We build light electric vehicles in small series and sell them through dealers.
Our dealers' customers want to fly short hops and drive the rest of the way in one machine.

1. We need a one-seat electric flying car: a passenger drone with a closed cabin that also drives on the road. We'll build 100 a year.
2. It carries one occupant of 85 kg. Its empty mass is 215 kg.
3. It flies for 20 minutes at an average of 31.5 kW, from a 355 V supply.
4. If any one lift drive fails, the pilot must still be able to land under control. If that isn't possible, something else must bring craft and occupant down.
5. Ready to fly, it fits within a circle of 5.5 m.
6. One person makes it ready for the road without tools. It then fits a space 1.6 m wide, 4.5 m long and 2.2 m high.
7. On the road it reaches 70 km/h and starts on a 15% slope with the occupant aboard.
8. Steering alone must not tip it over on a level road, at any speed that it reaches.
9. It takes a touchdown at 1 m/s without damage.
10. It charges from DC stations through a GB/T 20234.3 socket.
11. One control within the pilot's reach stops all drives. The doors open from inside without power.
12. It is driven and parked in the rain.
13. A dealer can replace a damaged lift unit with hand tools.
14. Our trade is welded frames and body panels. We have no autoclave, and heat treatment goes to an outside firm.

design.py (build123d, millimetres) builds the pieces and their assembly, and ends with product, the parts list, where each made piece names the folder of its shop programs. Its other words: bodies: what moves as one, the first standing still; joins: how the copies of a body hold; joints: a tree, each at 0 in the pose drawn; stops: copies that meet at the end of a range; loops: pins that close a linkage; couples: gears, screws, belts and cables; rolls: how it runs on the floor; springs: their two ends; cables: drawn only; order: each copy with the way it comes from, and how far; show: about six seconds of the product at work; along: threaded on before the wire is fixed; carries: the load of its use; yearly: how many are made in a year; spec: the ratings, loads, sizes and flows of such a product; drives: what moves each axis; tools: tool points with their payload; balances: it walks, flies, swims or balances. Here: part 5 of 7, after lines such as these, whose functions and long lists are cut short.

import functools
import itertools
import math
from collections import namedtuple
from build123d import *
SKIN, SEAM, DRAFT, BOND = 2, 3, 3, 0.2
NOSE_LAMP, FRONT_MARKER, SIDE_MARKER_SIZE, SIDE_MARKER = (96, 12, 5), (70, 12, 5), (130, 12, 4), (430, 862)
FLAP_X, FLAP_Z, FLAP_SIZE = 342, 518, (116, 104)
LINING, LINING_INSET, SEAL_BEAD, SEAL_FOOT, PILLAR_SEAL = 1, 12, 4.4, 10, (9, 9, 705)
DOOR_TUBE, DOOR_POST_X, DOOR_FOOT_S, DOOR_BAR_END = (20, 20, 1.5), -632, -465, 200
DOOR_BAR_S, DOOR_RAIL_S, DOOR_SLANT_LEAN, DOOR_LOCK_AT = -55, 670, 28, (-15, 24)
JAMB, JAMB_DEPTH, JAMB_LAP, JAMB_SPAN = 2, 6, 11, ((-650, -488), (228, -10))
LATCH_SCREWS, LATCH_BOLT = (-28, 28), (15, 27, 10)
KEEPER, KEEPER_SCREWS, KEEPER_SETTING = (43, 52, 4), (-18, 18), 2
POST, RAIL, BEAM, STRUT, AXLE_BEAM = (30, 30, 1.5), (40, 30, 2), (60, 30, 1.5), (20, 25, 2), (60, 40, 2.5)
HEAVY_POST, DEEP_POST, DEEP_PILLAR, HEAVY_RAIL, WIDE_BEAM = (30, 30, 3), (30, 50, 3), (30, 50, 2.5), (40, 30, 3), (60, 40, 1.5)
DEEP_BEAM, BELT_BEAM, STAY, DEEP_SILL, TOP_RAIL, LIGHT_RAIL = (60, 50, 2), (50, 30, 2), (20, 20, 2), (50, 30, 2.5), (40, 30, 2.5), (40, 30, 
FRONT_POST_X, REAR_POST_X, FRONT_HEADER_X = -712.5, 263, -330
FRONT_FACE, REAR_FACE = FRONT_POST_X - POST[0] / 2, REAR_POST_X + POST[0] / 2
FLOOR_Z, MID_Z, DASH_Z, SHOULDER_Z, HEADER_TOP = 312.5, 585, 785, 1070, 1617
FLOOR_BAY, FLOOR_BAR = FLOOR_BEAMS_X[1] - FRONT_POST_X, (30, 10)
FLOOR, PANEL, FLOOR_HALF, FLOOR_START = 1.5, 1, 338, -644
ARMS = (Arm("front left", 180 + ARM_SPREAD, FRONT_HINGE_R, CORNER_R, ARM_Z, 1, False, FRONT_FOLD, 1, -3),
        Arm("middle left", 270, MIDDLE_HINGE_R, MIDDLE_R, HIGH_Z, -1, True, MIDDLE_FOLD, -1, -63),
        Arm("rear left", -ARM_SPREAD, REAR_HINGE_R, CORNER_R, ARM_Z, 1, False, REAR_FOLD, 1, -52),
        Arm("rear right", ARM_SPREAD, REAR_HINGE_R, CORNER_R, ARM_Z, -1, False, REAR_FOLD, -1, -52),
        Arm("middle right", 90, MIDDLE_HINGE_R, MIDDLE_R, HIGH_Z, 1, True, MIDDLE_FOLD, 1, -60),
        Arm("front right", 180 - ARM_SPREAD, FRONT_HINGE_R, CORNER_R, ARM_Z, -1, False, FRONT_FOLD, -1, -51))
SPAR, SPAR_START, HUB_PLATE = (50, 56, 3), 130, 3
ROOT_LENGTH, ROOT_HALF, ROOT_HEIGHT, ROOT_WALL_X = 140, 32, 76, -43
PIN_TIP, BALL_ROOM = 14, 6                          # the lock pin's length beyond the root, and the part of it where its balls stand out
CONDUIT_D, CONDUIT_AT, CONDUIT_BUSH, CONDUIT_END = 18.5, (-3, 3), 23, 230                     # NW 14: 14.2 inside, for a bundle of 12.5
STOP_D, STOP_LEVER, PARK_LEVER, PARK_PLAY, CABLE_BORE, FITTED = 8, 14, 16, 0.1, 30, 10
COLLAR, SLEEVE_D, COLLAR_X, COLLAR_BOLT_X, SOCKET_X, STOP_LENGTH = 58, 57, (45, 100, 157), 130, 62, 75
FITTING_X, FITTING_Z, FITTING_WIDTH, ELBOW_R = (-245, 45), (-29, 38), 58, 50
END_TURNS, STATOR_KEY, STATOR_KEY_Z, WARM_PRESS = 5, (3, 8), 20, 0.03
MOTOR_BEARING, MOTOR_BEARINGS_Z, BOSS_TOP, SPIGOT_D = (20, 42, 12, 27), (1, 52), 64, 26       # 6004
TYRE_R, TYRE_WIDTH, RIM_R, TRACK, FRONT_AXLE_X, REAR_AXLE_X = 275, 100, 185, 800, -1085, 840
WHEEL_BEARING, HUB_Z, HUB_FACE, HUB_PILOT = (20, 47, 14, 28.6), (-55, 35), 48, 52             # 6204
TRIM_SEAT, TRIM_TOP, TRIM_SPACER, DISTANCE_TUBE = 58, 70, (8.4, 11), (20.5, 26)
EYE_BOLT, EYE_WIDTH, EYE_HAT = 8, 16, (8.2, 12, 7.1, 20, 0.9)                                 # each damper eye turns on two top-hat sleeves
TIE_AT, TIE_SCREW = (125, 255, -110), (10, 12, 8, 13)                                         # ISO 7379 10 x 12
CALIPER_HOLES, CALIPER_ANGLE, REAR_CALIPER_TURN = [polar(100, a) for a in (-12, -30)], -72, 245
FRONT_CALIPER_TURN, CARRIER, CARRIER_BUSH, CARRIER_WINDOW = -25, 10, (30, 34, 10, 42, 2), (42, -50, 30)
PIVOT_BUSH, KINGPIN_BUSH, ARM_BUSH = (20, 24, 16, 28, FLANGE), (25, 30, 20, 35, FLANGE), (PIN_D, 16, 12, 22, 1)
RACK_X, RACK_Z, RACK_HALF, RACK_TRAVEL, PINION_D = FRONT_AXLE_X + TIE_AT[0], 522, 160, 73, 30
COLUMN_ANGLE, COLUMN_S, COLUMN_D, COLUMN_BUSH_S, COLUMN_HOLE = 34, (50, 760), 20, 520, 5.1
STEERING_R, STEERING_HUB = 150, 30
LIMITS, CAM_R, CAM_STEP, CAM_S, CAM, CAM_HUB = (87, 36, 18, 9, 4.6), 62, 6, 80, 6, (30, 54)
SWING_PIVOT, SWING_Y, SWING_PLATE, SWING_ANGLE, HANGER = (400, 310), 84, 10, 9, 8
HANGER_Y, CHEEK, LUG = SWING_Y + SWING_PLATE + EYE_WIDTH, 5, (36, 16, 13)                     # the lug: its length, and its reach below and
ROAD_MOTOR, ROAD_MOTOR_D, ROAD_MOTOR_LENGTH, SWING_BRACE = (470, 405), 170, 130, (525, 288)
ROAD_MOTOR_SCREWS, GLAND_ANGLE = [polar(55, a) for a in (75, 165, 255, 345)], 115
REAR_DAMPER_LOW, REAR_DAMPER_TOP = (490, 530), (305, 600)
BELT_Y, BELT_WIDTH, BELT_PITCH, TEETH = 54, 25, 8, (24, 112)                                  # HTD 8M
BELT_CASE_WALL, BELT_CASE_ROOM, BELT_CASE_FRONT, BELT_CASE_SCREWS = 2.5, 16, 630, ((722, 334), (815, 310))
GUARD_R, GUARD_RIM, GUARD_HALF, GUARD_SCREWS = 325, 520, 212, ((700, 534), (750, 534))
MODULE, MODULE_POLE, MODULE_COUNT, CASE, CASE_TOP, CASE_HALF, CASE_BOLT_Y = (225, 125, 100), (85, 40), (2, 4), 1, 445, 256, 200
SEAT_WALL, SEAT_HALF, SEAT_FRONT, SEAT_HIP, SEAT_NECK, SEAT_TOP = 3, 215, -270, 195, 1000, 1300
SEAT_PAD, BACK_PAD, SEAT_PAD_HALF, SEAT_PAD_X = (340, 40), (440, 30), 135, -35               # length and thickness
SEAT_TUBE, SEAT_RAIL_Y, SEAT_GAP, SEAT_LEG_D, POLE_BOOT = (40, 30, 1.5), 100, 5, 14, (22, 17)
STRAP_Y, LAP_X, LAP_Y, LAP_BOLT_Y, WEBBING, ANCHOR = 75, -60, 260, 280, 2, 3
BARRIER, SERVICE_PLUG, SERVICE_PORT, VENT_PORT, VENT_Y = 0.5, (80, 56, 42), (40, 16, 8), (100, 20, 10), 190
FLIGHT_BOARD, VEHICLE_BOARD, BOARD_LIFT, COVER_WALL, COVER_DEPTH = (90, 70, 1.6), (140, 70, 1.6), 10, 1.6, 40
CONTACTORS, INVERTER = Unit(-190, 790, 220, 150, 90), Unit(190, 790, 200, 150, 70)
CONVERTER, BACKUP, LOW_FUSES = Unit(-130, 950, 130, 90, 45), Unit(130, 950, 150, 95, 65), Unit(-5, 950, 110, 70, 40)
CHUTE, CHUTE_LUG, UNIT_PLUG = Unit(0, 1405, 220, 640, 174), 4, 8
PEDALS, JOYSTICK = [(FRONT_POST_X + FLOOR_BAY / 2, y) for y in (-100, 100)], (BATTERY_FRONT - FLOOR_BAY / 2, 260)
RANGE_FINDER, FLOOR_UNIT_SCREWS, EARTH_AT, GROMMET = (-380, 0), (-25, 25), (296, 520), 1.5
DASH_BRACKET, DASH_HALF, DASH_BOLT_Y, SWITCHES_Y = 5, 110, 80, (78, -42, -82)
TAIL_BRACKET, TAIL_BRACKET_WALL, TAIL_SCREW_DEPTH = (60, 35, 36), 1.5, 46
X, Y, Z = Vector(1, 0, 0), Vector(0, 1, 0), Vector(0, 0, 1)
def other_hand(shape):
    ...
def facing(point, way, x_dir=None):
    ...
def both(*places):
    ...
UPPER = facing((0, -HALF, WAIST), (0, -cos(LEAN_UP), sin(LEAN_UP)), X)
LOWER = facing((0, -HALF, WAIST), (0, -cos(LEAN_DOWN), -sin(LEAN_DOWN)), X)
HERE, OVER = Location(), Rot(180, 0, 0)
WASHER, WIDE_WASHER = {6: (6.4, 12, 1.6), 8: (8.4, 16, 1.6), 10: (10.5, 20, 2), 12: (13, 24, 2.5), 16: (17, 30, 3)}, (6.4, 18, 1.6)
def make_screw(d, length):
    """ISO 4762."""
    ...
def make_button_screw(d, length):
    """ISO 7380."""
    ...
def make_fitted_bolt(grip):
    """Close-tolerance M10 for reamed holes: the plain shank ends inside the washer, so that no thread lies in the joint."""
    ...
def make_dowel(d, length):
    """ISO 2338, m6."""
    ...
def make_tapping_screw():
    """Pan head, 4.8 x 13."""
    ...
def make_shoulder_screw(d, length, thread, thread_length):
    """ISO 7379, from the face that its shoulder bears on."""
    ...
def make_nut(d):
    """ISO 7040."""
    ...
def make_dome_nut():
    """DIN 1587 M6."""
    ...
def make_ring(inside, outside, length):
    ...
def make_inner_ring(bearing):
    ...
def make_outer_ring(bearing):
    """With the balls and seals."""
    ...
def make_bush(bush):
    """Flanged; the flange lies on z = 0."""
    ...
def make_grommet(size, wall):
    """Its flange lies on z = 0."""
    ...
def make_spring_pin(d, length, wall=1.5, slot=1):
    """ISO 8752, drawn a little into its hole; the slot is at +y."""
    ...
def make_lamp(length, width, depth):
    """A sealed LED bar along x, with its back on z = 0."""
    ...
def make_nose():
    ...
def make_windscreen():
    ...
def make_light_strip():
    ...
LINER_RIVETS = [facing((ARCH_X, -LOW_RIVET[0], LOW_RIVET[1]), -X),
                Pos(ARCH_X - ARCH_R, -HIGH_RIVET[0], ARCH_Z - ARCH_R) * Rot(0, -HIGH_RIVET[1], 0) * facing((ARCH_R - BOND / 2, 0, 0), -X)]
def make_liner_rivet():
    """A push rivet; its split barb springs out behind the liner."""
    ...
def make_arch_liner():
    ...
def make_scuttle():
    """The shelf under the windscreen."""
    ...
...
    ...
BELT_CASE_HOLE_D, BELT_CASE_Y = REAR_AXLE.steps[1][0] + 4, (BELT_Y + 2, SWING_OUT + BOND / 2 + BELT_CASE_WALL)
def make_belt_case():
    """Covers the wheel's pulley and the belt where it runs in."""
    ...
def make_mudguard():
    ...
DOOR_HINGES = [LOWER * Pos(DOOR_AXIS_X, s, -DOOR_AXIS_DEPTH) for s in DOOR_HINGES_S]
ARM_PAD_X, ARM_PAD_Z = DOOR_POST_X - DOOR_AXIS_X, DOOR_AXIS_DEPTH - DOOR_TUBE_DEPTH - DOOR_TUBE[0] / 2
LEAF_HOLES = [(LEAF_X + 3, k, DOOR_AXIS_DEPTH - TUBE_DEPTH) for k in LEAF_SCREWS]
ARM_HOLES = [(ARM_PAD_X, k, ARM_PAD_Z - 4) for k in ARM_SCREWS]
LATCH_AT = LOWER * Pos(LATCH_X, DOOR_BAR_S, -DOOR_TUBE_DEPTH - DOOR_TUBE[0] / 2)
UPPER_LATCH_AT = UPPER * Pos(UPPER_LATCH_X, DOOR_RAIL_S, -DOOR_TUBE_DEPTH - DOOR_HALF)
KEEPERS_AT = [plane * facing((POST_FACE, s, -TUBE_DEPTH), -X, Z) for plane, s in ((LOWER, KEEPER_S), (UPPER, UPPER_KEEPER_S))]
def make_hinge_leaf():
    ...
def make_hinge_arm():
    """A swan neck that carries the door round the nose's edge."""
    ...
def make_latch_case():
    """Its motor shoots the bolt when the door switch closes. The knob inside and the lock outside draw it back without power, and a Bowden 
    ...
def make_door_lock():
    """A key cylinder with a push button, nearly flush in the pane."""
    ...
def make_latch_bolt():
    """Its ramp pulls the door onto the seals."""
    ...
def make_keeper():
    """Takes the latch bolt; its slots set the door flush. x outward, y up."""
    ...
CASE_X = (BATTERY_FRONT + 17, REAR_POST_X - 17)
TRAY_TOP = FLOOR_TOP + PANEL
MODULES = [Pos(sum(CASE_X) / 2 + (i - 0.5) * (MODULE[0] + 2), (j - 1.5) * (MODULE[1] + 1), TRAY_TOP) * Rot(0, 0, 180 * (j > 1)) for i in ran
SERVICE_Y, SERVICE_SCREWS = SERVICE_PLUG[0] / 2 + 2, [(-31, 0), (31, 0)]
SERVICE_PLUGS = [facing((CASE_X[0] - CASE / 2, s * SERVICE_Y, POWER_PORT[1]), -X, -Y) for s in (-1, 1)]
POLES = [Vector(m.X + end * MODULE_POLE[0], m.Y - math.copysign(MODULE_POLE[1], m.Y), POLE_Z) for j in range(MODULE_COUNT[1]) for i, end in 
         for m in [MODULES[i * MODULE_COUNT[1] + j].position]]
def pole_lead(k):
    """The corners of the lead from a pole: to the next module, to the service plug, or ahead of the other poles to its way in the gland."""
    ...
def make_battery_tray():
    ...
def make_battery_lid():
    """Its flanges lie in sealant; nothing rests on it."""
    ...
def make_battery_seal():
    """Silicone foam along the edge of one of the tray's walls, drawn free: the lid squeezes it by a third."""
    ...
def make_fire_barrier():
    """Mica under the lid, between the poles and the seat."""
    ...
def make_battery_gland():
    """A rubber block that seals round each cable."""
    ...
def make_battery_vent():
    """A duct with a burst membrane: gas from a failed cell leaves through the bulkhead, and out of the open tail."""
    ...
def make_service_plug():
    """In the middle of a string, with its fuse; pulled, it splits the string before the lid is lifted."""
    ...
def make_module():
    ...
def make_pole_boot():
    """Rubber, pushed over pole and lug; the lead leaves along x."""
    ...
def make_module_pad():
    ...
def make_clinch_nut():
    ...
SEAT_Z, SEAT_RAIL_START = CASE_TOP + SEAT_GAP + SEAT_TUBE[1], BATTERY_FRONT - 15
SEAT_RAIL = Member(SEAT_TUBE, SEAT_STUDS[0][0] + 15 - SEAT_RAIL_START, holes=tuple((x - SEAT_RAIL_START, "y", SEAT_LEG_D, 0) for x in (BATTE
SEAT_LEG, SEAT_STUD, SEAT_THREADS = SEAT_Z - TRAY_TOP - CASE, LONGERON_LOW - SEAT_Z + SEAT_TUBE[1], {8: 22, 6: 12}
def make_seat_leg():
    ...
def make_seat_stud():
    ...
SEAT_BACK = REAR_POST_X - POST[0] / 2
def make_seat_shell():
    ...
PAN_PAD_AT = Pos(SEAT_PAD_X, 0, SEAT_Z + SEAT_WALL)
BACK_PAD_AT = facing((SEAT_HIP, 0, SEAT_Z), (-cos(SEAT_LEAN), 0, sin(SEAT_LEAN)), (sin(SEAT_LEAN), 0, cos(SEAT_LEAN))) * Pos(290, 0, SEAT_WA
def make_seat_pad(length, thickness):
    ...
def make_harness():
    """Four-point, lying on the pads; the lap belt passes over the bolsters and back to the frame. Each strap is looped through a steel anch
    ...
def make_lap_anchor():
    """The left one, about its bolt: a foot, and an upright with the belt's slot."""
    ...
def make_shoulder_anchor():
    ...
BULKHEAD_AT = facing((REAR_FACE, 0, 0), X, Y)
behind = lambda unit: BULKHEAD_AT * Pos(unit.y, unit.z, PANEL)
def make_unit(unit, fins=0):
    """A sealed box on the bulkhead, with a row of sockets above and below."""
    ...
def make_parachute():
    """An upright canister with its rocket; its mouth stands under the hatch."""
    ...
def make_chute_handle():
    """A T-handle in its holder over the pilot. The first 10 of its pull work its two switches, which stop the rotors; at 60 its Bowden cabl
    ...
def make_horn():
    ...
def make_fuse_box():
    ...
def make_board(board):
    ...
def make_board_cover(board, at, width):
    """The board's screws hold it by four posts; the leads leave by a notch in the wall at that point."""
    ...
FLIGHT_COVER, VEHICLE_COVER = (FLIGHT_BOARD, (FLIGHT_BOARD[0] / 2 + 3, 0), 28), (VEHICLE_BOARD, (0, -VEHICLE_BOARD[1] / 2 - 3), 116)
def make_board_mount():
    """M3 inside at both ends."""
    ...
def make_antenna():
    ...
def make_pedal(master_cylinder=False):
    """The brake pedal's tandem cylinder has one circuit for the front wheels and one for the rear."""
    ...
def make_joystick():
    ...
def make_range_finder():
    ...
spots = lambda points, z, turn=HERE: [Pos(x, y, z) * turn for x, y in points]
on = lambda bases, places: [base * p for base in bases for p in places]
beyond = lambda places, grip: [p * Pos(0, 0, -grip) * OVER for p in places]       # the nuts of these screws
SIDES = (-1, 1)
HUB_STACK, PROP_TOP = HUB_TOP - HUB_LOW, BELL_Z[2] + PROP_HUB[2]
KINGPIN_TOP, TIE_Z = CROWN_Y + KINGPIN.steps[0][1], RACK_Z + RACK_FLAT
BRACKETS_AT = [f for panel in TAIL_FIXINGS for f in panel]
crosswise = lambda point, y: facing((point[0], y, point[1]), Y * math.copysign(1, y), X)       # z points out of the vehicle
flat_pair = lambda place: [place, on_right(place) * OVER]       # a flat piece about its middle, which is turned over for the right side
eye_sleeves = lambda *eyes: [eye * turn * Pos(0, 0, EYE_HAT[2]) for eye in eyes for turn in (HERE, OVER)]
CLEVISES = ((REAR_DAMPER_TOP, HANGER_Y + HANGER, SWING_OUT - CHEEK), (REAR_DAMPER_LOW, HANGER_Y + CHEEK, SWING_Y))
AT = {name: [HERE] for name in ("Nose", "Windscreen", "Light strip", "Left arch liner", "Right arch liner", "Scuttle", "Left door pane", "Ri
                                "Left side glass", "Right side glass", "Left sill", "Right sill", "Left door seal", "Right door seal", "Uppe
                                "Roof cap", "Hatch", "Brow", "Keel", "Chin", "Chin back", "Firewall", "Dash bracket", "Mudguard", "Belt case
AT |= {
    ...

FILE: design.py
    "Limit actuator case": [LIMITER_AT * Pos(0, 0, GUIDE_END)],
    "Tie rod": both(facing((RACK_X, -RACK_HALF, TIE_Z), Z, -Y)),
    "Tie rod screw": both(*spots([(RACK_X, -RACK_HALF), (RACK_X, -RACK_HALF - TIE_LENGTH)], TIE_Z)),
    "Column bush": [PINION_AT * Pos(0, 0, COLUMN_BUSH_S)],
    "Column bolt": [PINION_AT * facing((CAM_HUB[0] / 2, 0, COLUMN_BOLTS_S[0]), X)],
    "Steering wheel": [PINION_AT * Pos(0, 0, COLUMN_S[1])],
    "Steering wheel bolt": [PINION_AT * facing((STEERING_HUB / 2, 0, COLUMN_BOLTS_S[1]), X)],
    "Dash bolt": spots([(FRONT_POST_X, s * DASH_BOLT_Y) for s in SIDES], DASH_TOP + DASH_BRACKET / 2),
    "Display": [DASH_FACE],
    "Display screw": on([DASH_FACE], spots(DISPLAY_SCREWS, -DASH_BRACKET, OVER)),
    "Stop button": [STOP_BUTTON_AT],
    "Lamp switch": [LAMP_SWITCH_AT],
    "Key switch": [KEY_SWITCH_AT],
    "Stop button nut": beyond([STOP_BUTTON_AT], DASH_BRACKET),
    "Switch nut": beyond([LAMP_SWITCH_AT, KEY_SWITCH_AT], DASH_BRACKET),
    "Brake pedal": spots(PEDALS[:1], FLOOR_TOP),
    "Drive pedal": spots(PEDALS[1:], FLOOR_TOP),
    "Joystick": spots([JOYSTICK], FLOOR_TOP),
    "Range finder": spots([RANGE_FINDER], FLOOR_Z, OVER),
    "Floor unit screw": spots([s for at in (*PEDALS, JOYSTICK) for s in unit_screws(at)], FLOOR_Z - FLOOR_BAR[1], OVER),
    "Range finder screw": spots(unit_screws(RANGE_FINDER), FLOOR_TOP),
    # rear drive
    "Swing plate": [in_plan(-SWING_Y), in_plan(SWING_OUT)],
    "Pivot tube": [facing((SWING_PIVOT[0], -PIVOT_TUBE_HALF, SWING_PIVOT[1]), Y)],
    "Swing brace": [facing((SWING_BRACE[0], -SWING_OUT, SWING_BRACE[1]), Y)],
    "Tube plug": both(crosswise(SWING_BRACE, -SWING_OUT)),
    "Swing bush": both(crosswise(SWING_PIVOT, -PIVOT_TUBE_HALF)),
    "Swing sleeve": [facing((SWING_PIVOT[0], -HANGER_Y, SWING_PIVOT[1]), Y)],
    "Swing washer": both(crosswise(SWING_PIVOT, -HANGER_Y - HANGER)),
    "Swing nut": [crosswise(SWING_PIVOT, -HANGER_Y - HANGER - WASHER[12][2])],
    "Swing pin": [crosswise(SWING_PIVOT, HANGER_Y + HANGER + WASHER[12][2])],
    "Rear axle": [facing((REAR_AXLE_X, 1 - SWING_OUT, TYRE_R), Y)],
    "Rear washer": [crosswise(REAR_AXLE_AT, -SWING_OUT)],
    "Left axle spacer": [REAR_WHEEL * Pos(0, 0, -SWING_Y)],
    "Right axle spacer": [REAR_WHEEL * Pos(0, 0, HUB_Z[1])],
    "Rear caliper": [REAR_WHEEL * Rot(0, 0, REAR_CALIPER_TURN)],
    "Rear caliper screw": [crosswise(h, -SWING_OUT) for h in REAR_CALIPER_HOLES],
    **{name: [facing((ROAD_MOTOR[0], -SWING_Y, ROAD_MOTOR[1]), Y, X)] for name in ("Road motor stator", "Road motor rotor")},
    "Road motor screw": [crosswise((ROAD_MOTOR[0] + x, ROAD_MOTOR[1] + z), -SWING_OUT) for x, z in ROAD_MOTOR_SCREWS],
    "Motor pulley": [crosswise(ROAD_MOTOR, BELT_Y)],
    "Wheel pulley": [REAR_WHEEL],
    "Drive belt": [in_plan(BELT_Y + BELT_WIDTH)],
    **{f"Rear damper {part}": both(REAR_DAMPER_AT) for part in ("body", "rod", "spring")},
    "Damper lug": [facing((REAR_DAMPER_LOW[0], s * SWING_OUT, REAR_DAMPER_LOW[1]), Y * s, REAR_DAMPER_WAY * s) for s in SIDES],
    "Rear eye sleeve": both(*eye_sleeves(*[crosswise(eye, -REAR_DAMPER_Y) for eye, _, _ in CLEVISES])),
    "Rear eye washer": both(*[place for eye, outer, inner in CLEVISES for place in (crosswise(eye, -outer), crosswise(eye, -inner) * OVER)]),
    "Rear eye screw": both(*[crosswise(eye, -outer - WASHER[EYE_BOLT][2]) for eye, outer, _ in CLEVISES]),
    "Rear eye nut": both(*[crosswise(eye, WASHER[EYE_BOLT][2] - inner) * OVER for eye, _, inner in CLEVISES]),
    "Mudguard screw": both(*[crosswise(h, -SWING_OUT) for h in GUARD_SCREWS]),
    "Belt case screw": [crosswise(h, BELT_CASE_Y[1] + BOND / 2) for h in BELT_CASE_SCREWS],
    # doors
    "Liner rivet": both(*LINER_RIVETS),
    "Keeper": both(*KEEPERS_AT),
    "Keeper screw": both(*on(KEEPERS_AT, spots([(0, k) for k in KEEPER_SCREWS], KEEPER[2]))),
    "Pillar seal": both(UPPER * Pos(POST_FACE, PILLAR_SEAL[2] / 2 + 10, 0)),
    "Door post": both(upright(LOWER, DOOR_POST_X, DOOR_FOOT_S, DOOR_TUBE_DEPTH)),
    "Door bar": both(LOWER * facing((DOOR_BAR_START, DOOR_BAR_S, -DOOR_TUBE_DEPTH), X, Z)),
    "Door knee": both(upright(LOWER, DOOR_BAR_END - DOOR_HALF, DOOR_BAR_TOP, DOOR_TUBE_DEPTH), UPPER * facing((DOOR_POST_X, -DOOR_BAR_TOP, -DOOR_TUBE_DEPTH), -Y, Z)),
    "Door stile": both(upright(UPPER, DOOR_BAR_END - DOOR_HALF, DOOR_KNEE_S, DOOR_TUBE_DEPTH)),
    "Door slant": both(slanted(DOOR_POST_X, -DOOR_BAR_TOP, DOOR_TUBE_DEPTH, DOOR_SLANT_LEAN)),
    "Door rail": both(lengthwise(UPPER, DOOR_RAIL_START, DOOR_RAIL_S, DOOR_TUBE_DEPTH)),
    "Door hoop": flat_pair(LOWER * Pos(0, 0, -DOOR_TUBE_DEPTH)),
    "Door bush": both(*on(DOOR_HINGES, [Pos(x, y, ARM_PAD_Z) for x, y, _ in ARM_HOLES]), *on([LATCH_AT, UPPER_LATCH_AT], spots([(k, 0) for k in LATCH_SCREWS], 0))),
    "Jamb seal": flat_pair(LOWER * Pos(0, 0, -JAMB_DEPTH / 2)),
    "Door lock": both(DOOR_LOCK),
    **{name: both(*DOOR_HINGES) for name in ("Door hinge leaf", "Door hinge arm")},
    "Leaf screw": both(*on(DOOR_HINGES, [facing(h, X) for h in LEAF_HOLES])),
    "Hinge arm screw": both(*on(DOOR_HINGES, [Pos(h) * OVER for h in ARM_HOLES])),
    **{f"{hand} latch {part}": [low, high] for hand, low, high in zip(("Left", "Right"), both(LATCH_AT), both(UPPER_LATCH_AT)) for part in ("case", "bolt")},
    "Latch screw": both(*on([LATCH_AT, UPPER_LATCH_AT], spots([(k, 0) for k in LATCH_SCREWS], -4, OVER))),
    # battery, seat and electrics
    "Battery module": MODULES,
    "Module pad": [Pos(m.position.X, 0, m.position.Z + MODULE[2]) for m in MODULES[::MODULE_COUNT[1]]],
    "Pole boot": [facing((pole.X, pole.Y, TRAY_TOP + MODULE[2]), Z, (on_to.X - pole.X, on_to.Y - pole.Y, 0)) for pole, on_to, *_ in map(pole_lead, range(len(POLES)))],
    "Battery grommet": [facing((CASE_X[1] - CASE / 2, *POWER_PORT), -X, Y)],
    "Battery seal": both(Pos(0, PANEL + 4.5 - CASE_HALF, 0)),
    "Fire barrier": [Pos(0, 0, CASE_TOP - CASE)],
    "Battery vent": [facing((REAR_FACE + PANEL, VENT_Y, POWER_PORT[1]), X, Y)],
    "Service plug": SERVICE_PLUGS,
    "Service plug screw": on(SERVICE_PLUGS, spots(SERVICE_SCREWS, -CASE, OVER)),
    "Battery bolt": spots(CASE_BOLTS, TRAY_TOP + CASE),
    "Seat pad": [PAN_PAD_AT],
    "Back pad": [BACK_PAD_AT],
    "Seat rail": [facing((SEAT_RAIL_START, y, SEAT_Z - SEAT_TUBE[1] / 2), X, Y) for _, y in SEAT_LEGS],
    "Seat leg": spots(SEAT_LEGS, SEAT_Z - SEAT_LEG),
    "Seat stud": spots(SEAT_STUDS, LONGERON_LOW - SEAT_STUD),
    "Seat leg bolt": spots(SEAT_LEGS, FLOOR_Z - RAIL[0], OVER),
    "Seat stud bolt": spots(SEAT_STUDS, LONGERON_LOW + DEEP_BEAM[0]),
    "Seat washer": spots(SEAT_LEGS, SEAT_Z + SEAT_WALL),
    "Seat screw": spots(SEAT_LEGS, SEAT_Z + SEAT_WALL + WIDE_WASHER[2]),
    **{f"{hand} lap anchor": spots([at], FLOOR_TOP) for hand, at in zip(("Left", "Right"), LAP_BOLTS)},
    "Lap belt bolt": spots(LAP_BOLTS, FLOOR_TOP + ANCHOR),

    "Shoulder anchor": [facing((SEAT_BACK - SEAT_WALL, y, z), -X, -Y) for y, z in CHUTE_BOLTS[:2]],
    "Shoulder bolt": [facing((SEAT_BACK - SEAT_WALL - ANCHOR, y, z), -X) for y, z in CHUTE_BOLTS[:2]],
    "Parachute bolt": [facing((SEAT_BACK, y, z), -X) for y, z in CHUTE_BOLTS[2:]],
    "Parachute": [behind(CHUTE)],
    "Parachute nut": on([BULKHEAD_AT], spots(CHUTE_BOLTS[:2], PANEL + CHUTE_LUG)),
    **{name: [behind(unit)] for name, unit in zip(("Contactor box", "Road inverter", "Converter", "Backup battery", "12 V fuse box"), UNITS)},
    "Unit screw, thread lock": [behind(u) * s for u in UNITS for s in spots(unit_holes(u), -PANEL, OVER)],
    # lamps and trim
    "Tail bracket": BRACKETS_AT,
    "Tail nut": on(BRACKETS_AT, [facing((TAIL_BRACKET_WALL, 0, -TAIL_SCREW_DEPTH), X)]),
    "Tail screw": on(BRACKETS_AT, [facing((-PANEL, 0, -TAIL_SCREW_DEPTH), -X)]),
    "Nose lamp": both(NOSE_LAMP_AT),
    "Front marker": [KEEL_FACE],
    "Side marker": BAND_LAMPS[1:],
    "Grille": [GRILLE_AT * Pos(0, 0, -SKIN - PANEL)],
    **{name: [on_tail(FLAP_X, FLAP_Z)] for name in ("Charge inlet", "Charge flap")},
}
AT |= {
    "Spar washer": beyond(AT["Spar bolt"], HUB_STACK) + beyond(AT["Header bolt"], HUB_STACK + RAIL[0]),
    "Root washer": beyond(AT["Root bolt"], 2 * ROOT_HALF),
    "Fitting nut": beyond(AT["Fitting bolt"], FITTING_WIDTH),
    "Column nut": beyond(AT["Column bolt"], CAM_HUB[0]) + beyond(AT["Steering wheel bolt"], STEERING_HUB),
    "Dash nut": beyond(AT["Dash bolt"], DASH_BRACKET + POST[0]),
    "Rear nut": on(AT["Rear washer"], [Pos(0, 0, WASHER[16][2])]),
    "Mudguard nut": beyond(AT["Mudguard screw"], SWING_PLATE + SKIN + 1),
    "Battery nut": beyond(AT["Battery bolt"], CASE + PANEL + FLOOR + RAIL[0]),
    "Lap belt nut": beyond(AT["Lap belt bolt"], ANCHOR + FLOOR + RAIL[0]),
}
AT |= {f"{name} nut": on(AT[f"{name} washer"], [Pos(0, 0, WASHER[FITTED][2])]) for name in ("Spar", "Root")}


if __name__ == "__main__":
    assembly = Compound(children=[
        *[place * piece for piece in [make_member(SILL_TUBE)] for place in AT["Sill tube"]],  # Sill tube
        *[place * piece for piece in [make_member(ROOF_RAIL)] for place in AT["Roof rail"]],  # Roof rail
        *[place * piece for piece in [make_member(HINGE_POST)] for place in AT["Hinge post"]],  # Hinge post
        *[place * piece for piece in [make_member(REAR_POST)] for place in AT["Rear post"]],  # Rear post
        *[place * piece for piece in [make_member(SCREEN_POST)] for place in AT["Screen post"]],  # Screen post
        *[place * piece for piece in [make_member(REAR_PILLAR)] for place in AT["Rear pillar"]],  # Rear pillar
        *[place * piece for piece in [make_member(SCREEN_PILLAR)] for place in AT["Screen pillar"]],  # Screen pillar
        *[place * piece for piece in [make_member(FLOOR_BEAM)] for place in AT["Floor beam"]],  # Floor beam
        AT["Battery beam"][0] * make_member(BATTERY_BEAM),  # Battery beam-1
        AT["Tail beam"][0] * make_member(TAIL_BEAM),  # Tail beam-1
        AT["Middle beam"][0] * make_member(MID_BEAM),  # Middle beam-1
        AT["Hanger beam"][0] * make_member(HANGER_BEAM),  # Hanger beam-1
        AT["Dash beam"][0] * make_member(DASH_BEAM),  # Dash beam-1
        AT["Shoulder beam"][0] * make_member(SHOULDER_BEAM),  # Shoulder beam-1
        AT["Front header"][0] * make_member(FRONT_HEADER),  # Front header-1
        AT["Rear header"][0] * make_member(REAR_HEADER),  # Rear header-1
        AT["Longeron"][0] * make_member(LONGERON),  # Longeron-1
        AT["Guide longeron"][0] * make_member(GUIDE_LONGERON),  # Guide longeron-1
        AT["Limit guide"][0] * make_limit_guide(),  # Limit guide-1
        *[place * piece for piece in [make_member(BRACE)] for place in AT["Brace"]],  # Brace
        AT["Axle beam"][0] * make_member(FRONT_BEAM),  # Axle beam-1
        *[place * piece for piece in [make_member(NOSE_STAY)] for place in AT["Nose stay"]],  # Nose stay
        *[place * piece for piece in [make_jamb()] for place in AT["Jamb"]],  # Jamb
        *[place * piece for piece in [make_tapped_bush(HEAVY_POST[1])] for place in AT["Post bush"]],  # Post bush
        *[place * piece for piece in [make_member(DOOR_POST)] for place in AT["Door post"]],  # Door post
        *[place * piece for piece in [make_member(DOOR_BAR)] for place in AT["Door bar"]],  # Door bar
        *[place * piece for piece in [make_member(DOOR_KNEE)] for place in AT["Door knee"]],  # Door knee
        *[place * piece for piece in [make_member(DOOR_STILE)] for place in AT["Door stile"]],  # Door stile
        *[place * piece for piece in [make_member(DOOR_SLANT)] for place in AT["Door slant"]],  # Door slant
        *[place * piece for piece in [make_member(DOOR_RAIL)] for place in AT["Door rail"]],  # Door rail
        *[place * piece for piece in [make_door_hoop()] for place in AT["Door hoop"]],  # Door hoop
        *[place * piece for piece in [make_tapped_bush(DOOR_TUBE[1])] for place in AT["Door bush"]],  # Door bush
        *[place * piece for piece in [make_member(FRONT_SPAR)] for place in AT["Front spar"]],  # Front spar
        *[place * piece for piece in [make_member(REAR_SPAR)] for place in AT["Rear spar"]],  # Rear spar
        AT["Cross spar"][0] * make_member(CROSS_SPAR),  # Cross spar-1
        *[place * piece for piece in [make_sleeve(10, RAIL[0])] for place in AT["Header sleeve"]],  # Header sleeve
        *[place * piece for piece in [make_sleeve(8, RAIL[0])] for place in AT["Battery sleeve"]],  # Battery sleeve
        *[place * piece for piece in [make_sleeve(8, POST[1])] for place in AT["Strap sleeve"]],  # Strap sleeve
        *[place * piece for piece in [make_sleeve(6, POST[0])] for place in AT["Dash sleeve"]],  # Dash sleeve
        *[place * piece for piece in [make_sleeve(8, DEEP_BEAM[0])] for place in AT["Hanger sleeve"]],  # Hanger sleeve
        *[place * piece for piece in [make_floor_bar()] for place in AT["Floor bar"]],  # Floor bar
        *[place * piece for piece in [make_ring(*SPAR_SLEEVE)] for place in AT["Spar sleeve"]],  # Spar sleeve
        *[place * piece for piece in [make_ring(*RISER_SLEEVE)] for place in AT["Riser sleeve"]],  # Riser sleeve
        *[place * piece for piece in [make_ring(*ROOT_SLEEVE)] for place in AT["Root sleeve"]],  # Root sleeve
        *[place * piece for piece in [make_grommet(WIDE_PORT, PANEL)] for place in AT["Bulkhead grommet"]],  # Bulkhead grommet
        AT["Firewall grommet"][0] * make_grommet(ROUND_PORT, FIREWALL_SHEET),  # Firewall grommet-1
        AT["Battery grommet"][0] * make_battery_gland(),  # Battery grommet-1
        *[place * piece for piece in [make_grommet(HUB_PORT, HUB_PLATE)] for place in AT["Hub grommet"]],  # Hub grommet
        *[place * piece for piece in [make_screw(6, 8)] for place in AT["Earth screw"]],  # Earth screw
        *[place * piece for piece in [make_steering_head()] for place in AT["Steering head"]],  # Steering head
        *[place * piece for piece in [make_rack_plate()] for place in AT["Rack plate"]],  # Rack plate
        *[place * piece for piece in [make_hanger()] for place in AT["Hanger"]],  # Hanger
        *[place * piece for piece in [make_hanger_cheek()] for place in AT["Hanger cheek"]],  # Hanger cheek
        AT["Floor"][0] * make_floor(),  # Floor-1
        AT["Firewall"][0] * make_firewall(),  # Firewall-1
        AT["Horn"][0] * make_horn(),  # Horn-1
        AT["Horn screw"][0] * make_screw(6, 10),  # Horn screw-1
        AT["Bulkhead"][0] * make_bulkhead(),  # Bulkhead-1
        AT["Nose"][0] * make_nose(),  # Nose-1
        AT["Windscreen"][0] * make_windscreen(),  # Windscreen-1
        AT["Scuttle"][0] * make_scuttle(),  # Scuttle-1
        AT["Left arch liner"][0] * make_arch_liner(),  # Left arch liner-1
        AT["Right arch liner"][0] * other_hand(make_arch_liner()),  # Right arch liner-1
        *[place * piece for piece in [make_liner_rivet()] for place in AT["Liner rivet"]],  # Liner rivet
        AT["Left door pane"][0] * make_door_pane(),  # Left door pane-1
        AT["Right door pane"][0] * other_hand(make_door_pane()),  # Right door pane-1
        AT["Left door lining"][0] * make_door_lining(),  # Left door lining-1
        AT["Right door lining"][0] * other_hand(make_door_lining()),  # Right door lining-1
        AT["Left side glass"][0] * make_side_glass(),  # Left side glass-1
        AT["Right side glass"][0] * other_hand(make_side_glass()),  # Right side glass-1
        AT["Left sill"][0] * make_sill(),  # Left sill-1
        AT["Right sill"][0] * other_hand(make_sill()),  # Right sill-1
        AT["Left door seal"][0] * make_door_seal(),  # Left door seal-1
        AT["Right door seal"][0] * other_hand(make_door_seal()),  # Right door seal-1
        *[place * piece for piece in [make_pillar_seal()] for place in AT["Pillar seal"]],  # Pillar seal
        *[place * piece for piece in [make_jamb_seal()] for place in AT["Jamb seal"]],  # Jamb seal
        *[place * piece for piece in [make_keeper()] for place in AT["Keeper"]],  # Keeper
        AT["Hatch"][0] * make_hatch(),  # Hatch-1
        *[place * piece for piece in [make_tail_bracket()] for place in AT["Tail bracket"]],  # Tail bracket
        *[place * piece for piece in [make_clinch_nut()] for place in AT["Tail nut"]],  # Tail nut
        *[place * piece for piece in [make_screw(6, 8)] for place in AT["Tail screw"]],  # Tail screw
        AT["Upper tail"][0] * make_upper_tail(),  # Upper tail-1
        AT["Waist band"][0] * make_waist_band(),  # Waist band-1
        AT["Lower tail"][0] * make_lower_tail(),  # Lower tail-1
        AT["Roof cap"][0] * make_roof_cap(),  # Roof cap-1
        *[place * piece for piece in [make_roof_lid()] for place in AT["Roof lid"]],  # Roof lid
        *[place * piece for piece in [make_lid_seal()] for place in AT["Lid seal"]],  # Lid seal
        *[place * piece for piece in [make_riser_collar()] for place in AT["Riser collar"]],  # Riser collar
        *[place * piece for piece in [make_spar_collar()] for place in AT["Spar collar"]],  # Spar collar
        AT["Brow"][0] * make_brow(),  # Brow-1
        AT["Keel"][0] * make_keel(),  # Keel-1
        AT["Chin"][0] * make_chin(),  # Chin-1
        AT["Chin back"][0] * make_chin_back(),  # Chin back-1
        AT["Grille"][0] * make_grille(),  # Grille-1
        AT["Light strip"][0] * make_light_strip(),  # Light strip-1
        AT["Tail lamp"][0] * make_tail_lamp(),  # Tail lamp-1
        *[place * piece for piece in [make_lamp(*NOSE_LAMP)] for place in AT["Nose lamp"]],  # Nose lamp
        AT["Front marker"][0] * make_lamp(*FRONT_MARKER),  # Front marker-1
        *[place * piece for piece in [make_lamp(*SIDE_MARKER_SIZE)] for place in AT["Side marker"]],  # Side marker
        AT["Charge inlet"][0] * make_charge_inlet(),  # Charge inlet-1
        AT["Charge flap"][0] * make_charge_flap(),  # Charge flap-1
        AT["Lower hub plate"][0] * make_lower_hub_plate(),  # Lower hub plate-1
        AT["Upper hub plate"][0] * make_upper_hub_plate(),  # Upper hub plate-1
        *[place * piece for piece in [make_fitted_bolt(HUB_STACK)] for place in AT["Spar bolt"]],  # Spar bolt
        *[place * piece for piece in [make_fitted_bolt(HUB_STACK + RAIL[0])] for place in AT["Header bolt"]],  # Header bolt
        *[place * piece for piece in [make_ring(*WASHER[FITTED])] for place in AT["Spar washer"]],  # Spar washer
        *[place * piece for piece in [make_nut(10)] for place in AT["Spar nut"]],  # Spar nut
        AT["Left riser"][0] * make_riser(1),  # Left riser-1
        AT["Right riser"][0] * make_riser(-1),  # Right riser-1
        *[place * piece for piece in [make_riser_cover()] for place in AT["Riser cover"]],  # Riser cover
        *[place * piece for piece in [make_riser_plug()] for place in AT["Riser plug"]],  # Riser plug
        *[place * piece for piece in [make_screw(10, 80)] for place in AT["Riser screw"]],  # Riser screw
        *[place * piece for piece in [make_lifting_eye()] for place in AT["Lifting eye"]],  # Lifting eye
        *[place * piece for piece in [make_cap_pillar()] for place in AT["Cap pillar"]],  # Cap pillar
        *[place * piece for piece in [make_nut(6)] for place in AT["Pillar nut"]],  # Pillar nut
        *[place * piece for piece in [make_cap_knob()] for place in AT["Cap knob"]],  # Cap knob
        AT["Fuse box"][0] * make_fuse_box(),  # Fuse box-1
        *[place * piece for piece in [make_screw(5, 12)] for place in AT["Fuse box screw"]],  # Fuse box screw
        *[place * piece for piece in [make_antenna()] for place in AT["Antenna"]],  # Antenna
        *[place * piece for piece in [make_board(FLIGHT_BOARD)] for place in AT["Flight board"]],  # Flight board
        AT["Vehicle board"][0] * make_board(VEHICLE_BOARD),  # Vehicle board-1
        *[place * piece for piece in [make_board_cover(*FLIGHT_COVER)] for place in AT["Flight cover"]],  # Flight cover
        AT["Vehicle cover"][0] * make_board_cover(*VEHICLE_COVER),  # Vehicle cover-1
        *[place * piece for piece in [make_board_mount()] for place in AT["Board mount"]],  # Board mount
        *[place * piece for piece in [make_screw(3, 6)] for place in AT["Mount screw"]],  # Mount screw
        *[place * piece for piece in [make_screw(3, 10)] for place in AT["Board screw"]],  # Board screw
        *[place * piece for piece in [make_hinge_root()] for place in AT["Hinge root"]],  # Hinge root
        *[place * piece for piece in [make_fitted_bolt(2 * ROOT_HALF)] for place in AT["Root bolt"]],  # Root bolt
        *[place * piece for piece in [make_ring(*WASHER[FITTED])] for place in AT["Root washer"]],  # Root washer
        *[place * piece for piece in [make_nut(10)] for place in AT["Root nut"]],  # Root nut
        *[place * piece for piece in [make_spring_pin(STOP_D, STOP_LENGTH)] for place in AT["Stop dowel"]],  # Stop dowel
        *[place * piece for piece in [make_lock_switch()] for place in AT["Lock switch"]],  # Lock switch
        *[place * piece for piece in [make_pin_switch()] for place in AT["Pin switch"]],  # Pin switch
        *[place * piece for piece in [make_ring(3.2, 6, BALL_ROOM)] for place in AT["Pin switch spacer"]],  # Pin switch spacer
        *[place * piece for piece in [make_screw(3, 20)] for place in AT["Pin switch screw"]],  # Pin switch screw
        *[place * piece for piece in [make_screw(3, 6)] for place in AT["Lanyard screw"]],  # Lanyard screw
        *[place * piece for piece in [make_ring(CONDUIT_D + 0.4, CONDUIT_BUSH, 12)] for place in AT["Conduit bush"]],  # Conduit bush
        *[place * piece for piece in [make_hinge_tongue()] for place in AT["Hinge tongue"]],  # Hinge tongue
        *[place * piece for piece in [make_bush(ARM_BUSH)] for place in AT["Hinge bush"]],  # Hinge bush
        *[place * piece for piece in [make_pin(HINGE_PIN)] for place in AT["Hinge pin"]],  # Hinge pin
        *[place * piece for piece in [make_nut(10)] for place in AT["Hinge nut"]],  # Hinge nut
        *[place * piece for piece in [make_lock_pin()] for place in AT["Lock pin"]],  # Lock pin
        AT["Front left arm tube"][0] * make_arm_tube(ARMS[0]),  # Front left arm tube-1
        AT["Middle left arm tube"][0] * make_arm_tube(ARMS[1]),  # Middle left arm tube-1
        AT["Rear left arm tube"][0] * make_arm_tube(ARMS[2]),  # Rear left arm tube-1
        AT["Rear right arm tube"][0] * make_arm_tube(ARMS[3]),  # Rear right arm tube-1
        AT["Middle right arm tube"][0] * make_arm_tube(ARMS[4]),  # Middle right arm tube-1
        AT["Front right arm tube"][0] * make_arm_tube(ARMS[5]),  # Front right arm tube-1
        *[place * piece for piece in [make_screw(6, 65)] for place in AT["Collar bolt"]],  # Collar bolt
        *[place * piece for piece in [make_ring(*WASHER[6])] for place in AT["Collar washer"]],  # Collar washer
        *[place * piece for piece in [make_dome_nut()] for place in AT["Collar nut"]],  # Collar nut
        *[place * piece for piece in [make_end_fitting()] for place in AT["End fitting"]],  # End fitting
        *[place * piece for piece in [make_screw(6, 65)] for place in AT["Fitting bolt"]],  # Fitting bolt
        *[place * piece for piece in [make_nut(6)] for place in AT["Fitting nut"]],  # Fitting nut
        *[place * piece for piece in [make_elbow_cap()] for place in AT["Elbow cap"]],  # Elbow cap
        *[place * piece for piece in [make_controller()] for place in AT["Motor controller"]],  # Motor controller
        *[place * piece for piece in [make_screw(4, 60)] for place in AT["Controller screw"]],  # Controller screw
        *[place * piece for piece in [make_motor_base()] for place in AT["Motor base"]],  # Motor base
        *[place * piece for piece in [make_screw(8, 25)] for place in AT["Motor screw, thread lock"]],  # Motor screw, thread lock
        *[place * piece for piece in [make_lift_stator()] for place in AT["Lift stator"]],  # Lift stator
        *[place * piece for piece in [make_magnet_ring()] for place in AT["Magnet ring"]],  # Magnet ring
        *[place * piece for piece in [make_dowel(*STATOR_KEY)] for place in AT["Stator key"]],  # Stator key
        *[place * piece for piece in [make_button_screw(3, 10)] for place in AT["Ring screw, thread lock"]],  # Ring screw, thread lock
        *[place * piece for piece in [make_index_lock()] for place in AT["Index lock"]],  # Index lock
        *[place * piece for piece in [make_index_hub()] for place in AT["Index hub"]],  # Index hub
        *[place * piece for piece in [make_screw(4, 40)] for place in AT["Index lock screw"]],  # Index lock screw
        *[place * piece for piece in [make_outer_ring(MOTOR_BEARING)] for place in AT["Motor bearing outer ring"]],  # Motor bearing outer ring
        *[place * piece for piece in [make_inner_ring(MOTOR_BEARING)] for place in AT["Motor bearing inner ring"]],  # Motor bearing inner ring
        *[place * piece for piece in [make_distance_tube(MOTOR_GAP)] for place in AT["Motor distance tube"]],  # Motor distance tube
        *[place * piece for piece in [make_motor_bell()] for place in AT["Motor bell"]],  # Motor bell
        *[place * piece for piece in [make_pin(ROTOR_SHAFT)] for place in AT["Rotor shaft"]],  # Rotor shaft
        *[place * piece for piece in [make_nut(16)] for place in AT["Rotor nut"]],  # Rotor nut
        *[place * piece for piece in [make_propeller()] for place in AT["CCW propeller"]],  # CCW propeller
        *[place * piece for piece in [other_hand(make_propeller())] for place in AT["CW propeller"]],  # CW propeller
        *[place * piece for piece in [make_clamp_plate()] for place in AT["Clamp plate"]],  # Clamp plate
        *[place * piece for piece in [make_screw(8, 40)] for place in AT["Propeller screw, thread lock"]],  # Propeller screw, thread lock
        *[place * piece for piece in [make_tyre()] for place in AT["Tyre"]],  # Tyre
        *[place * piece for piece in [make_wheel()] for place in AT["Wheel"]],  # Wheel
        *[place * piece for piece in [make_outer_ring(WHEEL_BEARING)] for place in AT["Wheel bearing outer ring"]],  # Wheel bearing outer ring
        *[place * piece for piece in [make_inner_ring(WHEEL_BEARING)] for place in AT["Wheel bearing inner ring"]],  # Wheel bearing inner ring
        *[place * piece for piece in [make_distance_tube(WHEEL_GAP)] for place in AT["Wheel distance tube"]],  # Wheel distance tube
        *[place * piece for piece in [make_brake_disc()] for place in AT["Brake disc"]],  # Brake disc
        *[place * piece for piece in [make_button_screw(8, 16)] for place in AT["Disc screw, thread lock"]],  # Disc screw, thread lock
        *[place * piece for piece in [make_wheel_cover()] for place in AT["Wheel cover"]],  # Wheel cover
        *[place * piece for piece in [make_hub_trim()] for place in AT["Hub trim"]],  # Hub trim
        *[place * piece for piece in [make_ring(*TRIM_SPACER, TRIM_SEAT - HUB_FACE)] for place in AT["Trim spacer"]],  # Trim spacer
        *[place * piece for piece in [make_screw(8, 25)] for place in AT["Hub screw"]],  # Hub screw
        *[place * piece for piece in [make_hub_button()] for place in AT["Hub button"]],  # Hub button
        *[place * piece for piece in [make_reflector()] for place in AT["Reflector"]],  # Reflector
        AT["Left leg"][0] * make_leg(),  # Left leg-1
        AT["Right leg"][0] * other_hand(make_leg()),  # Right leg-1
        AT["Left link"][0] * make_link(),  # Left link-1
        AT["Right link"][0] * other_hand(make_link()),  # Right link-1
        AT["Left caliper"][0] * make_caliper(CARRIER_FACE),  # Left caliper-1
        AT["Right caliper"][0] * other_hand(make_caliper(CARRIER_FACE)),  # Right caliper-1
        AT["Rear caliper"][0] * make_caliper(-SWING_Y, parking=True),  # Rear caliper-1
        *[place * piece for piece in [make_screw(8, 25)] for place in AT["Caliper screw, thread lock"]],  # Caliper screw, thread lock
        *[place * piece for piece in [make_carrier()] for place in AT["Caliper carrier"]],  # Caliper carrier
        *[place * piece for piece in [make_bush(CARRIER_BUSH)] for place in AT["Carrier bush"]],  # Carrier bush
        *[place * piece for piece in [make_torque_rod()] for place in AT["Torque rod"]],  # Torque rod
        *[place * piece for piece in [make_torque_ball()] for place in AT["Torque rod ball"]],  # Torque rod ball
        *[place * piece for piece in [make_ring(*WASHER[8])] for place in AT["Torque rod washer"]],  # Torque rod washer
        *[place * piece for piece in [make_ring(*WASHER[8])] for place in AT["Torque rod keeper washer"]],  # Torque rod keeper washer
        *[place * piece for piece in [make_screw(8, 25)] for place in AT["Torque rod screw, thread lock"]],  # Torque rod screw, thread lock
        *[place * piece for piece in [make_screw(8, 25)] for place in AT["Rear caliper screw"]],  # Rear caliper screw
        *[place * piece for piece in [make_pin(KINGPIN)] for place in AT["Kingpin"]],  # Kingpin
        *[place * piece for piece in [make_bush(KINGPIN_BUSH)] for place in AT["Kingpin bush"]],  # Kingpin bush
        *[place * piece for piece in [make_ring(*WASHER[16])] for place in AT["Kingpin washer"]],  # Kingpin washer
        *[place * piece for piece in [make_nut(16)] for place in AT["Kingpin nut"]],  # Kingpin nut
        *[place * piece for piece in [make_pin(LINK_PIN)] for place in AT["Link pin"]],  # Link pin
        *[place * piece for piece in [make_bush(PIVOT_BUSH)] for place in AT["Link bush"]],  # Link bush
        *[place * piece for piece in [make_ring(*WASHER[12])] for place in AT["Link washer"]],  # Link washer
        *[place * piece for piece in [make_nut(12)] for place in AT["Link nut"]],  # Link nut
        *[place * piece for piece in [make_front_axle()] for place in AT["Front axle"]],  # Front axle
        *[place * piece for piece in [make_nut(16)] for place in AT["Front axle nut"]],  # Front axle nut
        *[place * piece for piece in [make_damper_body(FRONT_DAMPER)] for place in AT["Front damper body"]],  # Front damper body
        *[place * piece for piece in [make_damper_rod(FRONT_DAMPER)] for place in AT["Front damper rod"]],  # Front damper rod
        *[place * piece for piece in [make_damper_spring(FRONT_DAMPER)] for place in AT["Front damper spring"]],  # Front damper spring
        *[place * piece for piece in [make_bush(EYE_HAT)] for place in AT["Front eye sleeve"]],  # Front eye sleeve

        *[place * piece for piece in [make_screw(8, 30)] for place in AT["Front eye screw"]],  # Front eye screw
        *[place * piece for piece in [make_damper_body(REAR_DAMPER)] for place in AT["Rear damper body"]],  # Rear damper body
        *[place * piece for piece in [make_damper_rod(REAR_DAMPER)] for place in AT["Rear damper rod"]],  # Rear damper rod
        *[place * piece for piece in [make_damper_spring(REAR_DAMPER)] for place in AT["Rear damper spring"]],  # Rear damper spring
        *[place * piece for piece in [make_damper_lug()] for place in AT["Damper lug"]],  # Damper lug
        *[place * piece for piece in [make_bush(EYE_HAT)] for place in AT["Rear eye sleeve"]],  # Rear eye sleeve
        *[place * piece for piece in [make_screw(8, 45)] for place in AT["Rear eye screw"]],  # Rear eye screw
        *[place * piece for piece in [make_ring(*WASHER[EYE_BOLT])] for place in AT["Rear eye washer"]],  # Rear eye washer
        *[place * piece for piece in [make_nut(EYE_BOLT)] for place in AT["Rear eye nut"]],  # Rear eye nut
        AT["Rack housing"][0] * make_rack_housing(),  # Rack housing-1
        AT["Rack"][0] * make_rack(),  # Rack-1
        AT["Pinion"][0] * make_pinion(),  # Pinion-1
        *[place * piece for piece in [make_screw(8, 20)] for place in AT["Rack screw, thread lock"]],  # Rack screw, thread lock
        *[place * piece for piece in [make_tie_rod()] for place in AT["Tie rod"]],  # Tie rod
        *[place * piece for piece in [make_shoulder_screw(*TIE_SCREW)] for place in AT["Tie rod screw"]],  # Tie rod screw
        AT["Steering column"][0] * make_column(),  # Steering column-1
        AT["Limit cam"][0] * make_limit_cam(),  # Limit cam-1
        AT["Limit bolt"][0] * make_limit_bolt(),  # Limit bolt-1
        AT["Limit actuator case"][0] * make_actuator_case(),  # Limit actuator case-1
        AT["Limit actuator rod"][0] * make_actuator_rod(),  # Limit actuator rod-1
        AT["Column bush"][0] * make_bush(COLUMN_BUSH),  # Column bush-1
        AT["Column bolt"][0] * make_screw(5, 40),  # Column bolt-1
        AT["Steering wheel bolt"][0] * make_screw(5, 40),  # Steering wheel bolt-1
        *[place * piece for piece in [make_nut(5)] for place in AT["Column nut"]],  # Column nut
        AT["Steering wheel"][0] * make_steering_wheel(),  # Steering wheel-1
        AT["Dash bracket"][0] * make_dash_bracket(),  # Dash bracket-1
        *[place * piece for piece in [make_screw(6, 45)] for place in AT["Dash bolt"]],  # Dash bolt
        *[place * piece for piece in [make_nut(6)] for place in AT["Dash nut"]],  # Dash nut
        AT["Display"][0] * make_display(),  # Display-1
        *[place * piece for piece in [make_screw(5, 12)] for place in AT["Display screw"]],  # Display screw
        AT["Stop button"][0] * make_stop_button(),  # Stop button-1
        AT["Stop button nut"][0] * make_ring(22, 30, 5),  # Stop button nut-1
        AT["Lamp switch"][0] * make_lamp_switch(),  # Lamp switch-1
        AT["Key switch"][0] * make_key_switch(),  # Key switch-1
        *[place * piece for piece in [make_ring(22, 30, 5)] for place in AT["Switch nut"]],  # Switch nut
        AT["Brake pedal"][0] * make_pedal(True),  # Brake pedal-1
        AT["Drive pedal"][0] * make_pedal(),  # Drive pedal-1
        AT["Joystick"][0] * make_joystick(),  # Joystick-1
        AT["Range finder"][0] * make_range_finder(),  # Range finder-1
        *[place * piece for piece in [make_screw(5, 20)] for place in AT["Floor unit screw"]],  # Floor unit screw
        *[place * piece for piece in [make_screw(5, 10)] for place in AT["Range finder screw"]],  # Range finder screw
        *[place * piece for piece in [make_swing_plate()] for place in AT["Swing plate"]],  # Swing plate
        AT["Pivot tube"][0] * make_pivot_tube(),  # Pivot tube-1
        AT["Swing brace"][0] * make_swing_brace(),  # Swing brace-1
        *[place * piece for piece in [make_tube_plug()] for place in AT["Tube plug"]],  # Tube plug
        *[place * piece for piece in [make_bush(PIVOT_BUSH)] for place in AT["Swing bush"]],  # Swing bush
        AT["Swing sleeve"][0] * make_swing_sleeve(),  # Swing sleeve-1
        AT["Swing pin"][0] * make_screw(12, 260),  # Swing pin-1
        *[place * piece for piece in [make_ring(*WASHER[12])] for place in AT["Swing washer"]],  # Swing washer
        AT["Swing nut"][0] * make_nut(12),  # Swing nut-1
        AT["Rear axle"][0] * make_pin(REAR_AXLE),  # Rear axle-1
        AT["Rear washer"][0] * make_ring(*WASHER[16]),  # Rear washer-1
        AT["Rear nut"][0] * make_nut(16),  # Rear nut-1
        AT["Left axle spacer"][0] * make_distance_tube(SWING_Y + HUB_Z[0]),  # Left axle spacer-1
        AT["Right axle spacer"][0] * make_distance_tube(SWING_Y - HUB_Z[1]),  # Right axle spacer-1
        AT["Road motor stator"][0] * make_road_stator(),  # Road motor stator-1
        AT["Road motor rotor"][0] * make_road_rotor(),  # Road motor rotor-1
        *[place * piece for piece in [make_screw(8, 25)] for place in AT["Road motor screw"]],  # Road motor screw
        AT["Motor pulley"][0] * make_motor_pulley(),  # Motor pulley-1
        AT["Wheel pulley"][0] * make_wheel_pulley(),  # Wheel pulley-1
        AT["Drive belt"][0] * make_belt(),  # Drive belt-1
        AT["Belt case"][0] * make_belt_case(),  # Belt case-1
        *[place * piece for piece in [make_screw(5, 12)] for place in AT["Belt case screw"]],  # Belt case screw
        AT["Mudguard"][0] * make_mudguard(),  # Mudguard-1
        *[place * piece for piece in [make_screw(5, 20)] for place in AT["Mudguard screw"]],  # Mudguard screw
        *[place * piece for piece in [make_nut(5)] for place in AT["Mudguard nut"]],  # Mudguard nut
        *[place * piece for piece in [make_hinge_leaf()] for place in AT["Door hinge leaf"]],  # Door hinge leaf
        *[place * piece for piece in [make_hinge_arm()] for place in AT["Door hinge arm"]],  # Door hinge arm
        *[place * piece for piece in [make_screw(6, 20)] for place in AT["Leaf screw"]],  # Leaf screw
        *[place * piece for piece in [make_screw(6, 20)] for place in AT["Hinge arm screw"]],  # Hinge arm screw
        *[place * piece for piece in [make_screw(6, 20)] for place in AT["Latch screw"]],  # Latch screw
        *[place * piece for piece in [make_tapping_screw()] for place in AT["Keeper screw"]],  # Keeper screw
        *[place * piece for piece in [make_latch_case()] for place in AT["Left latch case"]],  # Left latch case
        *[place * piece for piece in [make_latch_bolt()] for place in AT["Left latch bolt"]],  # Left latch bolt
        *[place * piece for piece in [other_hand(make_latch_case())] for place in AT["Right latch case"]],  # Right latch case
        *[place * piece for piece in [other_hand(make_latch_bolt())] for place in AT["Right latch bolt"]],  # Right latch bolt
        *[place * piece for piece in [make_door_lock()] for place in AT["Door lock"]],  # Door lock
        AT["Battery tray"][0] * make_battery_tray(),  # Battery tray-1
        AT["Battery lid"][0] * make_battery_lid(),  # Battery lid-1
        *[place * piece for piece in [make_battery_seal()] for place in AT["Battery seal"]],  # Battery seal
        AT["Fire barrier"][0] * make_fire_barrier(),  # Fire barrier-1
        AT["Battery vent"][0] * make_battery_vent(),  # Battery vent-1
        *[place * piece for piece in [make_service_plug()] for place in AT["Service plug"]],  # Service plug
        *[place * piece for piece in [make_screw(5, 10)] for place in AT["Service plug screw"]],  # Service plug screw
        *[place * piece for piece in [make_module()] for place in AT["Battery module"]],  # Battery module
        *[place * piece for piece in [make_module_pad()] for place in AT["Module pad"]],  # Module pad
        *[place * piece for piece in [make_pole_boot()] for place in AT["Pole boot"]],  # Pole boot
        *[place * piece for piece in [make_screw(8, 55)] for place in AT["Battery bolt"]],  # Battery bolt
        *[place * piece for piece in [make_nut(8)] for place in AT["Battery nut"]],  # Battery nut
        *[place * piece for piece in [make_member(SEAT_RAIL)] for place in AT["Seat rail"]],  # Seat rail
        *[place * piece for piece in [make_seat_leg()] for place in AT["Seat leg"]],  # Seat leg
        *[place * piece for piece in [make_seat_stud()] for place in AT["Seat stud"]],  # Seat stud
        *[place * piece for piece in [make_screw(8, 60)] for place in AT["Seat leg bolt"]],  # Seat leg bolt
        *[place * piece for piece in [make_screw(8, 80)] for place in AT["Seat stud bolt"]],  # Seat stud bolt
        AT["Seat shell"][0] * make_seat_shell(),  # Seat shell-1
        AT["Seat pad"][0] * make_seat_pad(*SEAT_PAD),  # Seat pad-1
        AT["Back pad"][0] * make_seat_pad(*BACK_PAD),  # Back pad-1
        AT["Harness"][0] * make_harness(),  # Harness-1
        AT["Left lap anchor"][0] * make_lap_anchor(),  # Left lap anchor-1
        AT["Right lap anchor"][0] * other_hand(make_lap_anchor()),  # Right lap anchor-1
        *[place * piece for piece in [make_shoulder_anchor()] for place in AT["Shoulder anchor"]],  # Shoulder anchor
        *[place * piece for piece in [make_ring(*WIDE_WASHER)] for place in AT["Seat washer"]],  # Seat washer
        *[place * piece for piece in [make_screw(6, 16)] for place in AT["Seat screw"]],  # Seat screw
        *[place * piece for piece in [make_screw(8, 55)] for place in AT["Lap belt bolt"]],  # Lap belt bolt
        *[place * piece for piece in [make_nut(8)] for place in AT["Lap belt nut"]],  # Lap belt nut
        *[place * piece for piece in [make_screw(8, 55)] for place in AT["Shoulder bolt"]],  # Shoulder bolt
        *[place * piece for piece in [make_screw(8, 45)] for place in AT["Parachute bolt"]],  # Parachute bolt
        *[place * piece for piece in [make_nut(8)] for place in AT["Parachute nut"]],  # Parachute nut
        AT["Parachute"][0] * make_parachute(),  # Parachute-1
        AT["Parachute handle"][0] * make_chute_handle(),  # Parachute handle-1
        *[place * piece for piece in [make_screw(5, 12)] for place in AT["Handle screw"]],  # Handle screw
        AT["Contactor box"][0] * make_unit(CONTACTORS),  # Contactor box-1
        AT["Road inverter"][0] * make_unit(INVERTER, 12),  # Road inverter-1
        AT["Converter"][0] * make_unit(CONVERTER, 8),  # Converter-1
        AT["Backup battery"][0] * make_unit(BACKUP),  # Backup battery-1
        AT["12 V fuse box"][0] * make_unit(LOW_FUSES),  # 12 V fuse box-1
        *[place * piece for piece in [make_screw(5, 10)] for place in AT["Unit screw, thread lock"]],  # Unit screw, thread lock
    ])


# ================================================================ pieces
AL_6061, AL_7075, AL_5052, STEEL = "aluminium 6061-T6", "aluminium 7075-T6", "aluminium 5052-H32", "alloy steel 42CrMo4"
SILVER, GRAPHITE, BLACK, BLACK_PLASTIC, GREEN = "#d2d3d6 paint", "#35332f paint", "#161616 paint", "#161616 plastic", "#58d828 plastic"
ANODISED, CARBON, UPHOLSTERY = "#3e3e3d anodised aluminium", "#262626 plastic", "#4a4640 plastic"
TINTED, SMOKED = "#2a2620 clear", "smoked #221f1a glossy plastic"
BLACK_STEEL, PLATED = "blackened steel", "zinc steel"
LIFT_MOTOR, ROAD_MOTOR_NAME = "frameless outer-rotor motor 152 x 50, 400 V 11 kW, with Hall sensors and thermistor", "brushless road motor 400 V 5 kW, 40 N m peak, with encoder"
WHEEL_SET = "cast wheel 14 x 3 with tyre 100/90-14"
RACK_SET, DOOR_HINGE, INLET = "steering rack set with angle sensor", "swan-neck door hinge with check", "DC charge inlet GB/T 20234.3 with lockable flap"
